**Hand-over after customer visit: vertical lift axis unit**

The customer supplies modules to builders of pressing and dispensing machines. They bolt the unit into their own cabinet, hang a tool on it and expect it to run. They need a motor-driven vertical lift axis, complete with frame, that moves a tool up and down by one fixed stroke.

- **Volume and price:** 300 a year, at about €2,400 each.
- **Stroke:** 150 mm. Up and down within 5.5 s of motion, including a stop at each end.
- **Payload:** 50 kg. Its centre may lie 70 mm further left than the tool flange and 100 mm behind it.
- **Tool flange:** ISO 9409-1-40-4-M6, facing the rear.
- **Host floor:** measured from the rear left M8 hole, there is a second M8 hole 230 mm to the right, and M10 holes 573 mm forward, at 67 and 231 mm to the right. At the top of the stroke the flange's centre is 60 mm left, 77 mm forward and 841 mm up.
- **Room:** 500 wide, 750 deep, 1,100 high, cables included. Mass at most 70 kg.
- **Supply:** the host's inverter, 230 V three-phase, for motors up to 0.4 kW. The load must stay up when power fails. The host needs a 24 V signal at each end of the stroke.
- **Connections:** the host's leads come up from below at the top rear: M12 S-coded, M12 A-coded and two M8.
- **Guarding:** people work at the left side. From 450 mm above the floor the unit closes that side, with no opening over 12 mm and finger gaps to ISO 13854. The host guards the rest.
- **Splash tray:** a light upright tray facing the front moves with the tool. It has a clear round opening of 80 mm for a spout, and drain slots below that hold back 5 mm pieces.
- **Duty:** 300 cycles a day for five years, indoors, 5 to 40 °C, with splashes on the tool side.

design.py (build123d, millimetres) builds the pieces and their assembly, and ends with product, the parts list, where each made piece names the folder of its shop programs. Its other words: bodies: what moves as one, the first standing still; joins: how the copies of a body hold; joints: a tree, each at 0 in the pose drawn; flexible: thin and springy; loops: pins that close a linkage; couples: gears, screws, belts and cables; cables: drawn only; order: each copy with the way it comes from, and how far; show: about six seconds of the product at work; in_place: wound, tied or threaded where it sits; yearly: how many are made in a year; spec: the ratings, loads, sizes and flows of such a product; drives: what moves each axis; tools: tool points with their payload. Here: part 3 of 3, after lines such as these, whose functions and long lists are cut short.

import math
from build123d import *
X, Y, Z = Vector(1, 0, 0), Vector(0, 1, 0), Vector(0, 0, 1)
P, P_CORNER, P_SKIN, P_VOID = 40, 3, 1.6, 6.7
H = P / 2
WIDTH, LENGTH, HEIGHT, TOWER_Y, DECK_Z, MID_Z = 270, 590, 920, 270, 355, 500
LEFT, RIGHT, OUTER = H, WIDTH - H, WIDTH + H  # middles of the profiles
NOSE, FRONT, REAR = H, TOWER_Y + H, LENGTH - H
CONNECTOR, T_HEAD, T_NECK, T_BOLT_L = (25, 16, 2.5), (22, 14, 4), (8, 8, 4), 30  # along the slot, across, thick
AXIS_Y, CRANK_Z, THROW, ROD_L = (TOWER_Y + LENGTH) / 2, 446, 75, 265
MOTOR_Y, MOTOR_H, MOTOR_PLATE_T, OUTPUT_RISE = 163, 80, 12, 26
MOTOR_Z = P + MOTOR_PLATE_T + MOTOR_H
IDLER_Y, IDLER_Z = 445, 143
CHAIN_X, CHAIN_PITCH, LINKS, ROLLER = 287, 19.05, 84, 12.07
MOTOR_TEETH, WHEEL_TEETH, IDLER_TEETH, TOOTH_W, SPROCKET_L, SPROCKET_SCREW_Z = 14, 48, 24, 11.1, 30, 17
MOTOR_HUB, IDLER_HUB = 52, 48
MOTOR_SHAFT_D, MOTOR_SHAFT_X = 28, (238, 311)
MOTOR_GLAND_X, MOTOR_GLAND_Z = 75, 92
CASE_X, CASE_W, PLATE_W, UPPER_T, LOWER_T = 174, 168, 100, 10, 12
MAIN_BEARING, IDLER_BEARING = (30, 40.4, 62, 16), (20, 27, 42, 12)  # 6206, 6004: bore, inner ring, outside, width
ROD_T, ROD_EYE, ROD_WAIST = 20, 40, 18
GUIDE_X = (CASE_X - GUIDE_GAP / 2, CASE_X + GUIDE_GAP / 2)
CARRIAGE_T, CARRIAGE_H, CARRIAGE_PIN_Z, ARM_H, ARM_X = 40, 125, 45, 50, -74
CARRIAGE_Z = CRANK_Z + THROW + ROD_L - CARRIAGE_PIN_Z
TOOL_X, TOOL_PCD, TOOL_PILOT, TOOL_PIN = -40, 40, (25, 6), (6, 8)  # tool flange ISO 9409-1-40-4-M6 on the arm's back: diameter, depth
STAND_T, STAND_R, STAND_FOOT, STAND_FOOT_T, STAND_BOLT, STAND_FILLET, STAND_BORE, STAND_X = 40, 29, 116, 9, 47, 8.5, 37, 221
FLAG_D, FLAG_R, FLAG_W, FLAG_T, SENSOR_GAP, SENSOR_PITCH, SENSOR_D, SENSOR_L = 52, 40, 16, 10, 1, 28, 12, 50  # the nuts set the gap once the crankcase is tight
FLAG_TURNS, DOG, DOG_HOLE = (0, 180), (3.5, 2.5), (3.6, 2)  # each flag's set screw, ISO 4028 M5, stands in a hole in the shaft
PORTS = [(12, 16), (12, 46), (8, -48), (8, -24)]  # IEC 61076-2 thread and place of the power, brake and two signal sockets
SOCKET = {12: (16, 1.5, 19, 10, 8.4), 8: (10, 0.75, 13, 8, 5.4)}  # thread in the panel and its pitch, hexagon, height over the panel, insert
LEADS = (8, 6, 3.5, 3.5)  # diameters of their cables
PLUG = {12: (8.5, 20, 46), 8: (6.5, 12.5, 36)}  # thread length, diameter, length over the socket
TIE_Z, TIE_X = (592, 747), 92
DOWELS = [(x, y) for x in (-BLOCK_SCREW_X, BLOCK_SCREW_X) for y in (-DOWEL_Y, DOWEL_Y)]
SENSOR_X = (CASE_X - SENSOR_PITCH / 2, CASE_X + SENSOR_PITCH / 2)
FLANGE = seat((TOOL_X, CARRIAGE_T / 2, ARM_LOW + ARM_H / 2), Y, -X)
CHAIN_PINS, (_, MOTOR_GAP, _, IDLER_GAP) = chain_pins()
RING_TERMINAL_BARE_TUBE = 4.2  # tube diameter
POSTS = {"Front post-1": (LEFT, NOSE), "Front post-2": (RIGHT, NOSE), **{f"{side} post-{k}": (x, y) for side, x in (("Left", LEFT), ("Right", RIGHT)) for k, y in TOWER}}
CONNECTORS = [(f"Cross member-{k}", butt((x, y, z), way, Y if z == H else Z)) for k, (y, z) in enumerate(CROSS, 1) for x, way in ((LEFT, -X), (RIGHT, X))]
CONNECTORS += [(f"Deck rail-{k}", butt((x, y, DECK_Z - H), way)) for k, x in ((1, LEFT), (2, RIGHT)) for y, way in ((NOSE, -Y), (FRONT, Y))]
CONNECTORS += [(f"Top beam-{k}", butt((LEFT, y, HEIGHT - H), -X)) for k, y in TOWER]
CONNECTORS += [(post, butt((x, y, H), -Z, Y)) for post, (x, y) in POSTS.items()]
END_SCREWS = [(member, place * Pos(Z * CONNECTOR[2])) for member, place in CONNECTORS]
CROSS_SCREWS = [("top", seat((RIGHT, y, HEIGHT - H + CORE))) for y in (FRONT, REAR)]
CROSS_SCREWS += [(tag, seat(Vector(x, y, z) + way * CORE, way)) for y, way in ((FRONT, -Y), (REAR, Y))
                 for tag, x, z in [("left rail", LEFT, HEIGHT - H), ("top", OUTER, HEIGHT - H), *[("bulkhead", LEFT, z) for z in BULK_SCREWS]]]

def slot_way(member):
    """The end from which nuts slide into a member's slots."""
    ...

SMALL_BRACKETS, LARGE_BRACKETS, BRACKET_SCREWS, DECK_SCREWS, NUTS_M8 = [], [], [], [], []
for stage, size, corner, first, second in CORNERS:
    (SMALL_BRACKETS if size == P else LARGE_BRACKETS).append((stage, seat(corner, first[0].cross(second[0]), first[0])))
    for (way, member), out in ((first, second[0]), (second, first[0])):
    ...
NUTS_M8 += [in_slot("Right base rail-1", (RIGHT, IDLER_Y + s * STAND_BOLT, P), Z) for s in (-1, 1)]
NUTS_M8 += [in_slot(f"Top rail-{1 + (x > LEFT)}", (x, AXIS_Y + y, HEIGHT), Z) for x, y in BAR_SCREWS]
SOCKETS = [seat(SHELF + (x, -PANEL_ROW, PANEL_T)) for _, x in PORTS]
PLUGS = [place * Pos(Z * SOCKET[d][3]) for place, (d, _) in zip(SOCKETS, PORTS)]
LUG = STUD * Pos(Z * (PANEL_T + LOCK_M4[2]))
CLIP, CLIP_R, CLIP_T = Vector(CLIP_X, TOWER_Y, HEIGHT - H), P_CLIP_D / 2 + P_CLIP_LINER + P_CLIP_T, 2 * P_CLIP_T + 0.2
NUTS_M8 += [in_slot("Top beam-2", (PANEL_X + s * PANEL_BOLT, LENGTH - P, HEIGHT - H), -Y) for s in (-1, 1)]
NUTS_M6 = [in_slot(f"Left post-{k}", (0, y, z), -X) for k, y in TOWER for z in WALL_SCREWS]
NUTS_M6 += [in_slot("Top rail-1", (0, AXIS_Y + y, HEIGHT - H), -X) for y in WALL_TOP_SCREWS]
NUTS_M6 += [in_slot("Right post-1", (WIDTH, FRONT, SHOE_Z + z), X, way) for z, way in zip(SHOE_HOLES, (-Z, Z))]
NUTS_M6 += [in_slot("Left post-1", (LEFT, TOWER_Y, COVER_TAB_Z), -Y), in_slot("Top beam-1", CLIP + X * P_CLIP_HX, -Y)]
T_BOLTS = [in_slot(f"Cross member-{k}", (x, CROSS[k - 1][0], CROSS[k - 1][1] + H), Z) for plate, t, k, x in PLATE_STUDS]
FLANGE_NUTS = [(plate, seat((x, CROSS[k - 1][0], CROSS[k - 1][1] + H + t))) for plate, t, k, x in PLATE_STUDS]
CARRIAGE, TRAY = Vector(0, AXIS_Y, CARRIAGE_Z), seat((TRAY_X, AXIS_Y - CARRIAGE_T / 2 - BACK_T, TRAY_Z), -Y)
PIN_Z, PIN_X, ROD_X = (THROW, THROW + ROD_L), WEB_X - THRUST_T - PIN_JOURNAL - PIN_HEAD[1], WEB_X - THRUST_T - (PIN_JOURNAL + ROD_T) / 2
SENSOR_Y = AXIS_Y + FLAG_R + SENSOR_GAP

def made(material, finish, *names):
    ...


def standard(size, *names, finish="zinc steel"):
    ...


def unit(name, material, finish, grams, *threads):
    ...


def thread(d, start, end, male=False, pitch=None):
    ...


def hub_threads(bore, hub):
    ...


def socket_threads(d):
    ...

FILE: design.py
def plug_thread(d):
    return thread(d, Z * 0, Z * -PLUG[d][0], True, 1)


def copies(name, last, first=1):
    return [f"{name}-{k}" for k in range(first, last + 1)]


def put(names, way, travel=40, aside=None):
    """aside: the move that brings it in from outside the frame first."""
    how = {"path": [list(Vector(way) * travel), list(aside)]} if aside else {"from": list(way), "travel": travel}
    return {"put": [names] if isinstance(names, str) else names, **how}


def group(name, first, *steps):
    return {"group": name, "steps": [{"put": [first]}, *steps]}


def fit(name, places, tag, travel=20, way=Z, aside=None):
    """Steps for the copies with this tag, each coming in along its own way."""
    ways = {}
    for k, (its, place) in enumerate(places, 1):
        if its == tag:
            towards = tuple(round(v) for v in (place * Pos(way)).position - place.position)
            ways.setdefault((towards, aside and tuple(aside(place.position))), []).append(f"{name}-{k}")
    return [put(names, towards, travel, side) for (towards, side), names in ways.items()]


def load(members, low=0, high=HEIGHT, travel=HEIGHT):
    """Slides nuts and T-bolts into the members' slots."""
    names = [f"{name}-{k}" for name, places in (("Slot nut M8", NUTS_M8), ("Slot nut M6", NUTS_M6), ("T bolt", T_BOLTS))
             for k, (member, place) in enumerate(places, 1) if member in members and low < place.position.Z <= high]
    return [put(names, slot_way([*members][0]), travel)] if names else []


def slide_in(member, way, travel):
    """A member is loaded aside, and goes in with its connector plates in its neighbours' slots. A post is loaded standing."""
    name, nuts = member.lower().replace("-", " "), [] if member in POSTS else load([member], travel=WIDTH)
    return [group(name, member, *nuts, *fit("Connector plate", CONNECTORS, member), *fit("End screw", END_SCREWS, member)), put("@" + name, way, travel)]


def front_or_rear(at):
    return Y * math.copysign(60, at.Y - AXIS_Y)


def left_or_right(at):
    return X * math.copysign(60, at.X - WIDTH / 2)


def brackets(stage, aside=None):
    return [*fit("Small bracket", SMALL_BRACKETS, stage, 5, X + Y, aside), *fit("Large bracket", LARGE_BRACKETS, stage, 5, X + Y, aside),
            *fit("Bracket screw", BRACKET_SCREWS, stage, 92 if stage == "top" else 52, Z, aside)]


def cable(d, *points, finish="black rubber"):
    """points: a place, or (place, direction)."""
    return {"d": d, "finish": finish, "through": [["frame", *map(list, p)] if len(list(p)) == 2 else ["frame", list(p)] for p in points]}


def into_plug(k):
    """Down from over the tower into a plug's gland."""
    top = PLUGS[k].position + Z * PLUG[PORTS[k][0]][2]
    return (top + Z * 35, -Z), (top - Z * 10, -Z)


def sensor_lead(k, *bow):
    """Round the upper plate, under the tie of the middle cross member, up the front through the clip and over the top."""
    s, end = 4 * k - 2, SENSOR_Y + SENSOR_L
    return cable(LEADS[2 + k], ((SENSOR_X[k], end, CRANK_Z), Y), ((SENSOR_X[k] + 20, end + 20 - s, CRANK_Z), X), ((236 - s, end + 14 - s, 490), Z), ((222 + s, 495, 528), -Y),
                 (212 + s, AXIS_Y, 540), (210 + s, 335, 572), (176, FRONT - s, 552), (132, FRONT - s, 528), ((TIE_X, FRONT - s, MID_Z - 2), -X),
                 ((TIE_X - 20, FRONT - s, MID_Z + 10), Z - X), *bow, (CLIP + (s, 3.6 - CLIP_R, -10), Z), (CLIP + (s, 3.6 - CLIP_R, 10), Z),
                 (128 + s, 300, 952), (122 + 3 * s, AXIS_Y, 962), *into_plug(2 + k))


GEARMOTOR = "helical gear motor, foot mounted, 0.4 kW, 230 V three-phase, 30:1, 47 rpm, 70 N m, spring brake 4 N m, thermal protector"
CHAIN = f"roller chain 12B-1, simplex, {LINKS} pitches with connecting link"
MAIN, NEEDLE = "deep groove ball bearing 6206-2RS C3, 30 x 62 x 16", "drawn cup needle bearing HK2020-2RS, 20 x 26 x 20, sealed both sides, greased for life"
POWER = "power inlet, panel feed-through connector M12 S, keyed, 3 pins and leading earth with earth tag, 630 V 12 A, screened, M16 x 1.5"
BRAKE = "brake inlet, panel feed-through connector M12 A, keyed, 4 pins, 250 V 4 A, M16 x 1.5"
SIGNAL = "24 V supply inlet and signal socket, panel feed-through connector M8 A, keyed, 3 pins, 60 V 3 A, M10 x 0.75"
P_CLIP = "P-clip 12 mm, band 15 wide, rubber-lined steel, M6"
TOOL_POINT = list(CARRIAGE + FLANGE.position)
LOAD_CENTRE = list(Vector(TOOL_POINT) + (-70, 100, 0))  # as far from the flange as the payload may lie

product = {
    "name": "Chain-driven vertical lift axis unit",
    "yearly": 300,
    "pieces": {
        **made("aluminium 6063-T6", "anodised aluminium", "Left base rail", "Right base rail", "Front post", "Left post", "Right post",
               "Cross member", "Deck rail", "Top beam", "Top rail"),
        **made("steel DC01", "#f7941e paint", "Cover"),
        **made("mild steel S235", "#f7941e paint", "Foot", "Foot rib", "Shutter bracket"),
        **made("aluminium 6061-T6", "#f7941e paint", "Top bar"),
        **made("aluminium 6061-T6", "black anodised", "Upper plate", "Lower plate", "Motor plate", "Bulkhead", "Idler stand"),
        **made("aluminium 6061-T6", "aluminium", "Bearing block", "Tray plate"),
        **made("aluminium 6061-T6", "anodised aluminium", "Carriage"),
        **made("steel C45", "blackened steel", "Chain wheel", "Wheel hub", "Connecting rod"),
        **made("alloy steel 42CrMo4", "steel", "Crankshaft"),  # this and the web from stock that is sold quenched and tempered
        **made("alloy steel 42CrMo4", "zinc steel", "Crank web"),
        **made("steel C45", "steel", "Idler shaft", "Crank spacer", "Idler spacer"),
        **made("steel C45", "zinc steel", "End washer"),
        **made("case-hardening steel 16MnCr5", "ground steel", "Pin"),
        **made("hardened shaft steel", "ground steel", "Guide rod"),
        **made("mild steel S235", "zinc steel", "Flag", "Sensor bracket", "Shoe plate", "Socket plate"),
        **made("aluminium 5052-H32", "anodised aluminium", "Side wall"),
        **made("acetal (POM)", "white plastic", "Chain shoe", "Shutter"),
        **made("acetal (POM)", "black plastic", "Bush cap"),
        **made("ABS", "#f8500f plastic", "Tray"),
        "Gearmotor": unit(GEARMOTOR, "aluminium", "black paint", 11500),
        "Motor rating plate": unit(GEARMOTOR, "aluminium", "aluminium", 3),
        "Gear rating plate": unit(GEARMOTOR, "aluminium", "aluminium", 1.4),
        "Gearmotor shaft": unit(GEARMOTOR, "steel", "steel", 345),
        "Motor sprocket": unit("sprocket 12B-1, 14 teeth, bore 28, keyway 8, hardened teeth", "steel C45", "blackened steel", 600, *hub_threads(MOTOR_SHAFT_D, MOTOR_HUB)),
        "Idler sprocket": unit("sprocket 12B-1, 24 teeth, bore 20, keyway 6, hardened teeth", "steel C45", "blackened steel", 1580, *hub_threads(IDLER_BEARING[0], IDLER_HUB)),
        "Chain": unit(CHAIN, "steel", "blackened steel", 23.8 * LINKS),
        "Main bearing inner": unit(MAIN, "bearing steel", "steel", 60),
        "Main bearing outer": unit(MAIN, "bearing steel", "steel", 140),
        **standard("BEARING 6004", "Idler bearing inner", "Idler bearing outer", finish="steel"),
        "Needle cup": unit(NEEDLE, "case-hardened sheet steel", "bright steel", 13.2),
        "Needles": unit(NEEDLE, "bearing steel 100Cr6", "bright steel", 8),
        "Needle seal": unit(NEEDLE, "rubber NBR", "black rubber", 0.3),
        "Side washer": unit("polymer thrust washer 21 x 28 x 0.5, self-lubricating", "pa66", "black plastic", 0.2),
        "Guide bush": unit("flanged plain bush ISO 4379 F 20 x 26 x 20, flange 32 x 3, greased bronze CuSn12, 40 MPa, 16 kN", "phosphor bronze", "bronze", 45),
        "Grease nipple": unit("flush grease nipple M6, DIN 3405 A", "zinc steel", "zinc steel", 2, thread(6, Z * 0, Z * -6, True)),
        "Dowel": unit("hardened dowel pin 6 m6 x 20, steel, ISO 8734", "hardened steel, 60 HRC", "ground steel", 4.44),
        "Hub key": unit("square-ended parallel key DIN6885 B 8 x 7 x 28, steel C45", "steel C45", "bright steel", 12),
        "Motor key": unit("parallel key DIN6885 A 8 x 7 x 25, steel C45", "steel C45", "bright steel", 10),
        "Crank key": unit("square-ended parallel key with screw hole DIN6885 D 8 x 7 x 22, steel C45", "steel C45", "bright steel", 9),
        "Idler key": unit("parallel key DIN6885 A 6 x 6 x 25, steel C45", "steel C45", "bright steel", 7),
        "Small bracket": unit("die-cast corner bracket 40 x 40 for slot 8 profile", "aluminium", "aluminium", 45),
        "Large bracket": unit("die-cast corner bracket 80 x 80 for slot 8 profile", "aluminium", "aluminium", 130),
        "Slot nut M8": unit("T-slot nut for profile, slot 8, M8, drop-in with ball, steel", "mild steel", "zinc steel", 12.6, thread(8, Z * 1.2, Z * -6.4)),
        "Slot nut M6": unit("T-slot nut for profile, slot 8, M6, drop-in with ball, steel", "mild steel", "zinc steel", 13.8, thread(6, Z * 1.2, Z * -6.4)),
        "T bolt": unit("slide-in T-slot bolt M8 x 30 for slot 8 profile, square neck, head 22 x 14", "steel", "zinc steel", 21, thread(8, Z * T_NECK[2], Z * T_BOLT_L, True)),
        "Connector plate": unit("standard connector plate for slot 8 profile, 25 x 16 x 2.5, toothed to conduct through anodising", "spring steel", "zinc steel", 6.7),
        "Flag set screw": unit("dog point set screw ISO 4028 M5 x 10", "steel", "blackened steel", 1, thread(5, Z * 0, Z * (DOG[1] - 10), True)),
        "Flange nut": unit("flange nut M8, class 8, zinc plated, DIN 6923", "steel", "zinc steel", 7.9, thread(8, Z * 0, Z * 8)),
        "Sensor": unit("inductive proximity sensor M12 x 1, flush, 24 V PNP, 2 mm range, with lead", "brass", "nickel", 25, thread(SENSOR_D, Z * 0, Z * (SENSOR_L - 5), True, 1)),
        "Sensor nut": unit("sensor lock nut M12 x 1, 17 across flats", "brass", "nickel", 4.5, thread(SENSOR_D, Z * 0, Z * 4, pitch=1)),
        "Power socket": unit(POWER, "brass", "nickel", 28, *socket_threads(12)),
        "Brake socket": unit(BRAKE, "brass", "nickel", 28, *socket_threads(12)),
        "Signal socket": unit(SIGNAL, "brass", "nickel", 9, *socket_threads(8)),
        "Large socket nut": unit("thin panel nut M16x1.5, hexagon 19, 2.8 thick, brass", "brass", "nickel", 3.09, thread(16, Z * 0, Z * 2.8, pitch=1.5)),
        "Small socket nut": unit("thin panel nut M10x0.75, hexagon 12, 2 thick, brass", "brass", "nickel", 0.88, thread(10, Z * 0, Z * 2, pitch=0.75)),
        "Power plug": unit("keyed cable connector M12 S, male plug with screen clamp and gland, 3 pins and earth, 630 V 12 A", "zinc", "nickel", 45, plug_thread(12)),
        "Brake plug": unit("keyed cable connector M12 A, male plug with gland, 4 pins, 250 V 4 A", "pa66", "black plastic", 23, plug_thread(12)),
        "Signal plug": unit("keyed cable connector M8 A, male plug with gland, 3 pins, 60 V 3 A", "pa66", "black plastic", 6, plug_thread(8)),
        "Circlip": unit("bore circlip DIN 472 42 x 1.75, groove 44.5 x 1.85", "spring steel", "blackened steel", 5.4),
        "Lock washer": unit("toothed lock washer M4, DIN 6797 A, 4.3 x 8 x 0.5", "spring steel", "zinc steel", 0.1),
        "Bonding washer": unit("toothed lock washer M6, DIN 6797 A, 6.4 x 11 x 0.7", "spring steel", "zinc steel", 0.3),
        "Cover washer": unit("toothed lock washer M8, DIN 6797 A, 8.4 x 15 x 0.8", "spring steel", "zinc steel", 0.6),
        "Wall washer": unit("large washer ISO7093 M6, 18 x 1.6, zinc steel", "steel", "zinc steel", 2.8),

        "Cable clip": unit(P_CLIP, "zinc steel", "zinc steel", 10.1),
        "Clip liner": unit(P_CLIP, "rubber", "black rubber", 1.8),
        "Earth lug": unit("bare ring terminal 2.5 mm2, M4", "copper, tinned", "tin", 1.2),
        "Cable tie": {**unit("cable tie 4.8 x 250, nylon, 220 N", "pa66", "white plastic", 1.8), "flexible": True},
        **standard("ISO7380 M8x20", "End screw", "Block screw", "Bar screw"),
        **standard("ISO7380 M8x18", "Deck screw"),
        **standard("ISO7380 M8x16", "Bracket screw", "Foot screw"),
        **standard("ISO7380 M8x12", "Cover screw", "Plate screw"),
        **standard("ISO7380 M6x30", "Bonding screw"),
        **standard("ISO7380 M6x16", "Hanger screw"),
        **standard("ISO7380 M6x14", "Wall screw", "Clip screw"),
        **standard("ISO7380 M6x12", "Tray screw", "Sensor bracket screw"),
        **standard("ISO7380 M4x20", "Cap screw"),
        **standard("ISO7380 M4x8", "Oil screw"),
        **standard("STUD M4x12", "Earth stud"),
        **standard("ISO4032 M4", "Earth nut"),
        **standard("ISO4762 M3x8", "Key screw"),
        **standard("ISO4762 M10x30", "Pinch screw", finish="blackened steel"),
        **standard("ISO4762 M8x45", "Cross screw"),
        **standard("ISO4762 M8x25", "Motor screw"),
        **standard("ISO4762 M8x20", "Stand screw", "Wheel screw", finish="blackened steel"),
        **standard("ISO4762 M6x30", "Shoe screw"),
        **standard("ISO10642 M8x25", "Shaft screw", "Guide screw"),
        **standard("ISO10642 M8x50", "Pin screw"),
        **standard("ISO10642 M6x20", "Arm screw"),
        **standard("ISO10642 M5x16", "Shutter screw"),
        **standard("ISO7040 M5", "Shutter nut"),
        **standard("ISO4026 M8x30", "Guide set screw", finish="blackened steel"),
        **standard("ISO4026 M6x8", "Sprocket set screw", finish="blackened steel"),
        **standard("ISO7089 M8", "Motor washer"),
        **standard("ISO7089 M6", "Tray washer", "Clip washer"),
        **standard("ISO7089 M14", "Thrust washer"),  # 300 HV
    },
    "bodies": {
        "frame": ["Left base rail-1"],
        "motor shaft": ["Gearmotor shaft-1", "Motor key-1", "Motor sprocket-1", *copies("Sprocket set screw", 2)],
        "idler": ["Idler shaft-1", *copies("Idler spacer", 2), "Idler key-1", "Idler sprocket-1", *copies("Idler bearing inner", 2), *copies("Sprocket set screw", 4, 3)],
        "crank": ["Crankshaft-1", *copies("Hub key", 2), "Wheel hub-1", "Chain wheel-1", *copies("Wheel screw", 6), "End washer-1", "Shaft screw-1", "Crank spacer-1",
                  "Crank key-1", "Key screw-1", "Crank web-1", "Pinch screw-1", *copies("Main bearing inner", 2), *copies("Flag", 2), *copies("Flag set screw", 2),
                  "Pin-1", "Pin screw-1", "Thrust washer-1", "Side washer-1", "Side washer-3"],
        "rod": ["Connecting rod-1", *copies("Needle cup", 2), *copies("Needles", 2), *copies("Needle seal", 4)],
        "carriage": ["Carriage-1", *copies("Guide bush", 4), *copies("Bush cap", 4), *copies("Cap screw", 8), *copies("Oil screw", 4), *copies("Grease nipple", 2),
                     "Pin-2", "Pin screw-2", "Thrust washer-2", "Side washer-2", "Side washer-4",
                     "Shutter bracket-1", *copies("Hanger screw", 2), "Shutter-1", *copies("Shutter screw", 2), "Tray-1",
                     *copies("Shutter nut", 2), "Tray plate-1", *copies("Arm screw", 2), *copies("Tray washer", 4), *copies("Tray screw", 4)],
    },
    # The frame's M8 take 20 N m, the pinch screw 49. End screws and those of the gearmotor, the bearing blocks and all that moves go in with
    # medium threadlocker. The oil screws take none, the shutter's have lock nuts, and the tray's take 1 N m and a grade that spares ABS.
    "joins": [
        *[[rib, "Foot-1", "weld"] for rib in copies("Foot rib", 3)],  # MIG fillets
        *[[f"{ring_}-{k}", seat_, "press"] for k in (1, 2) for ring_, seat_ in (
            ("Main bearing inner", "Crankshaft-1"), ("Idler bearing inner", "Idler shaft-1"), ("Needle cup", "Connecting rod-1"))],
        *[[f"Dowel-{k}", f"Bearing block-{1 + (x > 0)}", "press"] for k, (x, _) in enumerate(DOWELS, 1)],
        ["Guide bush-1", "Carriage-1", "press"], ["Guide bush-3", "Carriage-1", "press"], ["Earth stud-1", "Socket plate-1", "press"],
        ["Crank web-1", "Crankshaft-1", "clamp"],  # carries 170 N m before the key bears
        ["Circlip-1", "Idler stand-1", "snap"],  # sprung into its groove with pliers
        ["Cable tie-1", "Right post-1", "tie"], ["Cable tie-2", "Right post-1", "tie"], ["Cable tie-3", "Cross member-7", "tie"],  # ratchet straps
    ],
    "joints": [
        {"name": "crank", "type": "hinge", "on": "frame", "moves": "crank", "at": [CASE_X, AXIS_Y, CRANK_Z], "axis": [1, 0, 0]},
        {"name": "motor", "type": "hinge", "on": "frame", "moves": "motor shaft", "at": [RIGHT, MOTOR_Y, MOTOR_Z + OUTPUT_RISE], "axis": [1, 0, 0]},
        {"name": "idler", "type": "hinge", "on": "frame", "moves": "idler", "at": [STAND_X + STAND_T / 2, IDLER_Y, IDLER_Z], "axis": [1, 0, 0]},
        {"name": "rod", "type": "hinge", "on": "crank", "moves": "rod", "at": [ROD_X + ROD_T / 2, AXIS_Y, CRANK_Z + THROW], "axis": [1, 0, 0]},
        {"name": "lift", "type": "slide", "on": "frame", "moves": "carriage", "at": [GUIDE_X[0], AXIS_Y, CARRIAGE_Z + CARRIAGE_H / 2], "axis": [0, 0, 1],
         "range": [-2 * THROW, 0]},  # ends at the crank's dead centres, with no stops
    ],
    "loops": [{"between": ["rod", "carriage"], "at": [ROD_X + ROD_T / 2, AXIS_Y, CRANK_Z + THROW + ROD_L], "axis": [1, 0, 0]}],
    "couples": [
        {"follows": "motor", "drive": "crank", "between": ["Motor sprocket-1", "Chain wheel-1"], "belt": "Chain-1", "ratio": WHEEL_TEETH / MOTOR_TEETH},
        {"follows": "idler", "drive": "crank", "between": ["Idler sprocket-1", "Chain wheel-1"], "belt": "Chain-1", "ratio": WHEEL_TEETH / IDLER_TEETH},
    ],
    # It runs one way, with the straight front strand pulling, so that idler and shoe bear only the sinking load.
    "drives": [{"joint": "crank", "by": ["Gearmotor-1", "Gearmotor shaft-1"], "rated": 228, "peak": 342, "speed": 82, "brake": True}],
    # Empty, it stands to 22 degrees. Before it is loaded it is anchored at four points: twice through the foot, and through both base rails
    # under the tower. The wall guards the tool's side; the host guards the chain and the tower's three open sides.
    "tools": [{"on": "Carriage-1", "at": TOOL_POINT, "payload_kg": 50}],
    # Supply, all from the host's cabinet, whose stop button and safety relay cut the inverter and drop the brake. Its four leads plug into the
    # sockets from below, and the unit's from above:
    #   230 V three-phase, 2.1 A (3.2 A peak), from the inverter behind a 10 A breaker: power socket pins 1, 2, 3, 4 x 1 mm2 to the motor,
    #   its screen clamped all round in the plug and in the motor's gland
    #   205 V dc, 0.15 A, from the brake rectifier, its contactor and a 0.5 A fuse: brake socket pins 1, 2, two cores of 4 x 0.75 mm2, to the brake
    #   the motor's thermal protector, in the coil circuit of that contactor and the inverter's: brake socket pins 3, 4, the other two cores
    #   24 V dc, 30 mA, from the control supply and a 0.5 A fuse: pins 1, 3 of each signal socket; its sensor to an input on pin 4, 3 x 0.25 mm2
    #   earth: the power socket's leading pin through plug and cable to the motor's own terminal, and from its tag to the plate's stud, alone
    #   between toothed washers. The bonding screw joins the plate to a bare thread in the top beam, connector plates and cross screws in bare
    #   threads join each member to the next, and toothed washers join the cover to the front posts
    "cables": [  # each is drawn whole up to its plug, where its cores part
        cable(LEADS[0], ((MOTOR_GLAND_X, MOTOR_Y - 50, MOTOR_Z + MOTOR_GLAND_Z), -Y), (78, 20, 270), (128, -32, 348), (188, -25, 412), (214, 35, 470), (204, 120, 548),
              (173, 205, 707), (142, 250, 835), (CLIP + (0, -2 - CLIP_R, -10), Z), (CLIP + (0, -2 - CLIP_R, 10), Z), (124, 282, 962), (123, 335, 982), (138, 450, 976),
              *into_plug(0)),
        cable(LEADS[1], ((MOTOR_GLAND_X, MOTOR_Y + 50, MOTOR_Z + MOTOR_GLAND_Z), Y), (130, 310, 245), (235, 345, 300), ((RIGHT, 325, 400), Z), ((RIGHT, FRONT + H - 3, TIE_Z[0]), Z),
              ((RIGHT, FRONT + H - 3, TIE_Z[1]), Z), (RIGHT, 325, 850), (235, 365, 935), (205, 450, 950), *into_plug(1)),
        sensor_lead(0, (54, 280, 550), (50, 264, 650), (58, 260, 752), (96, 262, 840)),
        sensor_lead(1, (76, 272, 540), (122, 258, 575), (162, 260, 645), (164, 260, 720), (146, 262, 795)),
        cable(2.5, (SOCKETS[0].position + (-SOCKET[12][2] / 2, 3, 2.5), Y - X), ((LUG * Pos(22, 0, 4)).position, Z),
              ((LUG * Pos(13, 0, RING_TERMINAL_BARE_TUBE / 2)).position, Z), finish="green plastic"),
    ],
    "order": [  # the frame first, on trestles, each member slid down onto a pair of gauge bars; gearmotor, idler and crankshaft go in with it standing
        {"put": ["Left base rail-1", "Right base rail-1"]},
        *slide_in("Cross member-2", -Y, 330), *load(["Left base rail-1", "Right base rail-1"], travel=LENGTH),
        *slide_in("Cross member-1", -Y, 50), *slide_in("Cross member-3", Y, 50),
        *slide_in("Left post-1", -Y, 330), *slide_in("Right post-1", -Y, 330), *slide_in("Front post-1", -Y, 50), *slide_in("Front post-2", -Y, 50),
        *slide_in("Left post-2", Y, 50), *slide_in("Right post-2", Y, 50),
        *load(POSTS, 0, DECK_Z - P), *brackets("base", left_or_right), *brackets("floor", lambda at: Z * DECK_Z),
        put("Motor plate-1", Z), *fit("Flange nut", FLANGE_NUTS, "motor"),
        *slide_in("Deck rail-1", Z, 620), *slide_in("Deck rail-2", Z, 620), *brackets("box", left_or_right),
        *slide_in("Cross member-4", Z, 50), *slide_in("Cross member-5", Z, 620), *slide_in("Cross member-6", Z, 620),
        *load(POSTS, DECK_Z - P, MID_Z), *slide_in("Cross member-7", Z, 480), *slide_in("Cross member-8", Z, 480), *load(POSTS, MID_Z), *brackets("middle", front_or_rear),
        *slide_in("Top beam-1", Z, 50), *slide_in("Top beam-2", Z, 50), *slide_in("Top rail-2", Z, 50),
        *fit("Cross screw", CROSS_SCREWS, "top", 60), *brackets("top", front_or_rear),
        group("spindle", "Idler shaft-1", put(["Idler bearing inner-1", "Idler bearing outer-1"], X, 80), put("Idler spacer-1", X, 80),
              put(["Idler bearing inner-2", "Idler bearing outer-2"], X, 80)),
        group("idler", "Idler stand-1", put("@spindle", X, 50), put("Circlip-1", X), put("Idler spacer-2", X), put("Idler key-1", IDLER_GAP, 10)),
        put("@idler", X, 100), put(copies("Stand screw", 2), Z, 40, X * 80),
        put("Idler sprocket-1", X), put("Sprocket set screw-3", IDLER_GAP, 75, X * 60), put("Sprocket set screw-4", X.cross(IDLER_GAP), 75, X * 60),
        put(["Gearmotor-1", "Gearmotor shaft-1", "Motor rating plate-1", "Gear rating plate-1"], -X, 330),
        put(copies("Motor washer", 4), Z, 160, X * 140), put(copies("Motor screw", 4), Z, 180, X * 140),
        put("Motor key-1", MOTOR_GAP, 10), put("Motor sprocket-1", X),
        put("Sprocket set screw-1", MOTOR_GAP, 35, X * 60), put("Sprocket set screw-2", MOTOR_GAP.cross(X), 35, X * 60),
        put("Lower plate-1", Z, 30, Y * 330), *fit("Flange nut", FLANGE_NUTS, "lower", aside=front_or_rear),
        group("left block", "Bearing block-1", put(copies("Dowel", 2), Z)), group("right block", "Bearing block-2", put(copies("Dowel", 4, 3), Z)),
        group("crankcase", "Crankshaft-1", put(copies("Flag", 2), X, 150), put("Flag set screw-1", Z), put("Flag set screw-2", -Z),
              put("@left block", -X, 100), put(["Main bearing inner-1", "Main bearing outer-1"], -X, 60),  # pressed on the inner ring
              put("@right block", X, 100), put(["Main bearing inner-2", "Main bearing outer-2"], X, 60),
              put("Crank spacer-1", -X), put(["Crank key-1", "Hub key-1"], Z, 10), put("Hub key-2", -Z, 10), put("Key screw-1", Z),
              put("Crank web-1", -X), put("Pinch screw-1", -Y, 60)),
        put("@crankcase", X, 260),
        group("sensors", "Sensor bracket-1", put(copies("Sensor", 2), Y), put(copies("Sensor nut", 2), -Y), put(copies("Sensor nut", 4, 3), Y)),
        put("@sensors", X, 200), put(copies("Sensor bracket screw", 2), Z, 110, X * 200),
        put("Upper plate-1", Z, 30, Y * 330), put(copies("Block screw", 8, 5), Z),  # its dowel holes line the blocks up
        put(copies("Guide rod", 2), Z),
        group("carriage", "Carriage-1", put(copies("Guide bush", 2), -Z), put(copies("Bush cap", 2), -Z), put(copies("Cap screw", 4), -Z),
              put(copies("Guide bush", 4, 3), Z), put(copies("Bush cap", 4, 3), Z), put(copies("Cap screw", 8, 5), Z),
              put([*copies("Grease nipple", 2), *copies("Oil screw", 4)], -Y)),
        put("@carriage", Z, 200), *slide_in("Top rail-1", Z, 50), *fit("Cross screw", CROSS_SCREWS, "left rail", 60),
        put("Top bar-1", Z), put([*copies("Bar screw", 4), *copies("Guide screw", 2)], Z),
        put("Guide set screw-1", -Y, 35, X * -120), put("Guide set screw-2", Y, 35, X * 80),  # once the rods are drawn up into the top bar
        put(copies("Block screw", 4), -Z, 40, X * 200), *fit("Flange nut", FLANGE_NUTS, "upper", aside=front_or_rear),  # where the rods have set the crankcase
        group("rod", "Connecting rod-1", *[put([f"Needle cup-{k}", f"Needles-{k}", *copies("Needle seal", 2 * k, 2 * k - 1)], -X) for k in (1, 2)],
              put(copies("Side washer", 2), -X), put(copies("Pin", 2), -X), put(copies("Side washer", 4, 3), X), put(copies("Thrust washer", 2), X)),
        put("@rod", -X, 160), put(copies("Pin screw", 2), -X, 60),
        put("Shutter bracket-1", -X, 120), put(copies("Hanger screw", 2), -Z, 65, X * -120),
        put("Bulkhead-1", -X), *fit("Cross screw", CROSS_SCREWS, "bulkhead", 60),
        group("sockets", "Socket plate-1", put("Earth stud-1", Y), put(["Power socket-1", "Brake socket-1", *copies("Signal socket", 2)], Z, 110),
              put([*copies("Large socket nut", 2), *copies("Small socket nut", 2)], -Z),
              put("Lock washer-1", -Y), put("Earth lug-1", -Y), put("Lock washer-2", -Y), put("Earth nut-1", -Y)),
        put("@sockets", Z, 140), put([*copies("Plate screw", 2), "Bonding washer-1"], -Y, 40, Z * 40), put("Bonding screw-1", -Y, 40, Z * 40),
        put(["Power plug-1", "Brake plug-1", *copies("Signal plug", 2)], Z, 120),
        group("wheel", "Wheel hub-1", put("Chain wheel-1", X), put(copies("Wheel screw", 6), -X)),
        put("@wheel", X, 60), put("End washer-1", X), put("Shaft screw-1", X),
        put("Chain shoe-1", X), put("Shoe plate-1", X), put(copies("Shoe screw", 2), X),
        {"put": ["Chain-1"], "in_place": "wound"},  # laid on with the shoe low, closed by its link, then the shoe is raised
        put("Shutter-1", -X, 90), put(copies("Shutter screw", 2), -X), put("Shutter nut-1", X, 10, Y * -60), put("Shutter nut-2", X, 10, Y * 60),
        put("Side wall-1", -Z, 110, X * -90), put(copies("Wall washer", 9), -X), put(copies("Wall screw", 9), -X),  # its tongue goes up through the arm
        {"put": copies("Cable tie", 3), "in_place": "tied"}, put(["Cable clip-1", "Clip liner-1"], -Y), put("Clip washer-1", -Y), put("Clip screw-1", -Y),
        put("Cover-1", -X, 340), put(copies("Cover washer", 2), Z), put(copies("Cover screw", 2), Z), put("Wall washer-10", -Y, 20), put("Wall screw-10", -Y, 20),
        *brackets("deck"), *fit("Deck screw", DECK_SCREWS, "deck", 90),
        group("foot", "Foot-1", put(copies("Foot rib", 3), Z - Y)), put("@foot", -Y), put(copies("Foot screw", 3), -Y),
        put("Tray plate-1", -Y), put(copies("Arm screw", 2), -Y), put("Tray-1", -X, 110), put(copies("Tray washer", 4), -Y, 60), put(copies("Tray screw", 4), -Y, 70),
    ],
    "show": [{"move": {"crank": 180}, "seconds": 3}, {"move": {"crank": 360}, "seconds": 3}],
    "spec": {"grams": 52000,
             "volts": 230, "watts": 400,
             "mates": [["Carriage-1", f"PCD {TOOL_PCD}"]],
             "loads": [{"on": "Carriage-1", "newtons": 490, "way": [0, 0, -1], "at": at} for at in (TOOL_POINT, LOAD_CENTRE)]},
}
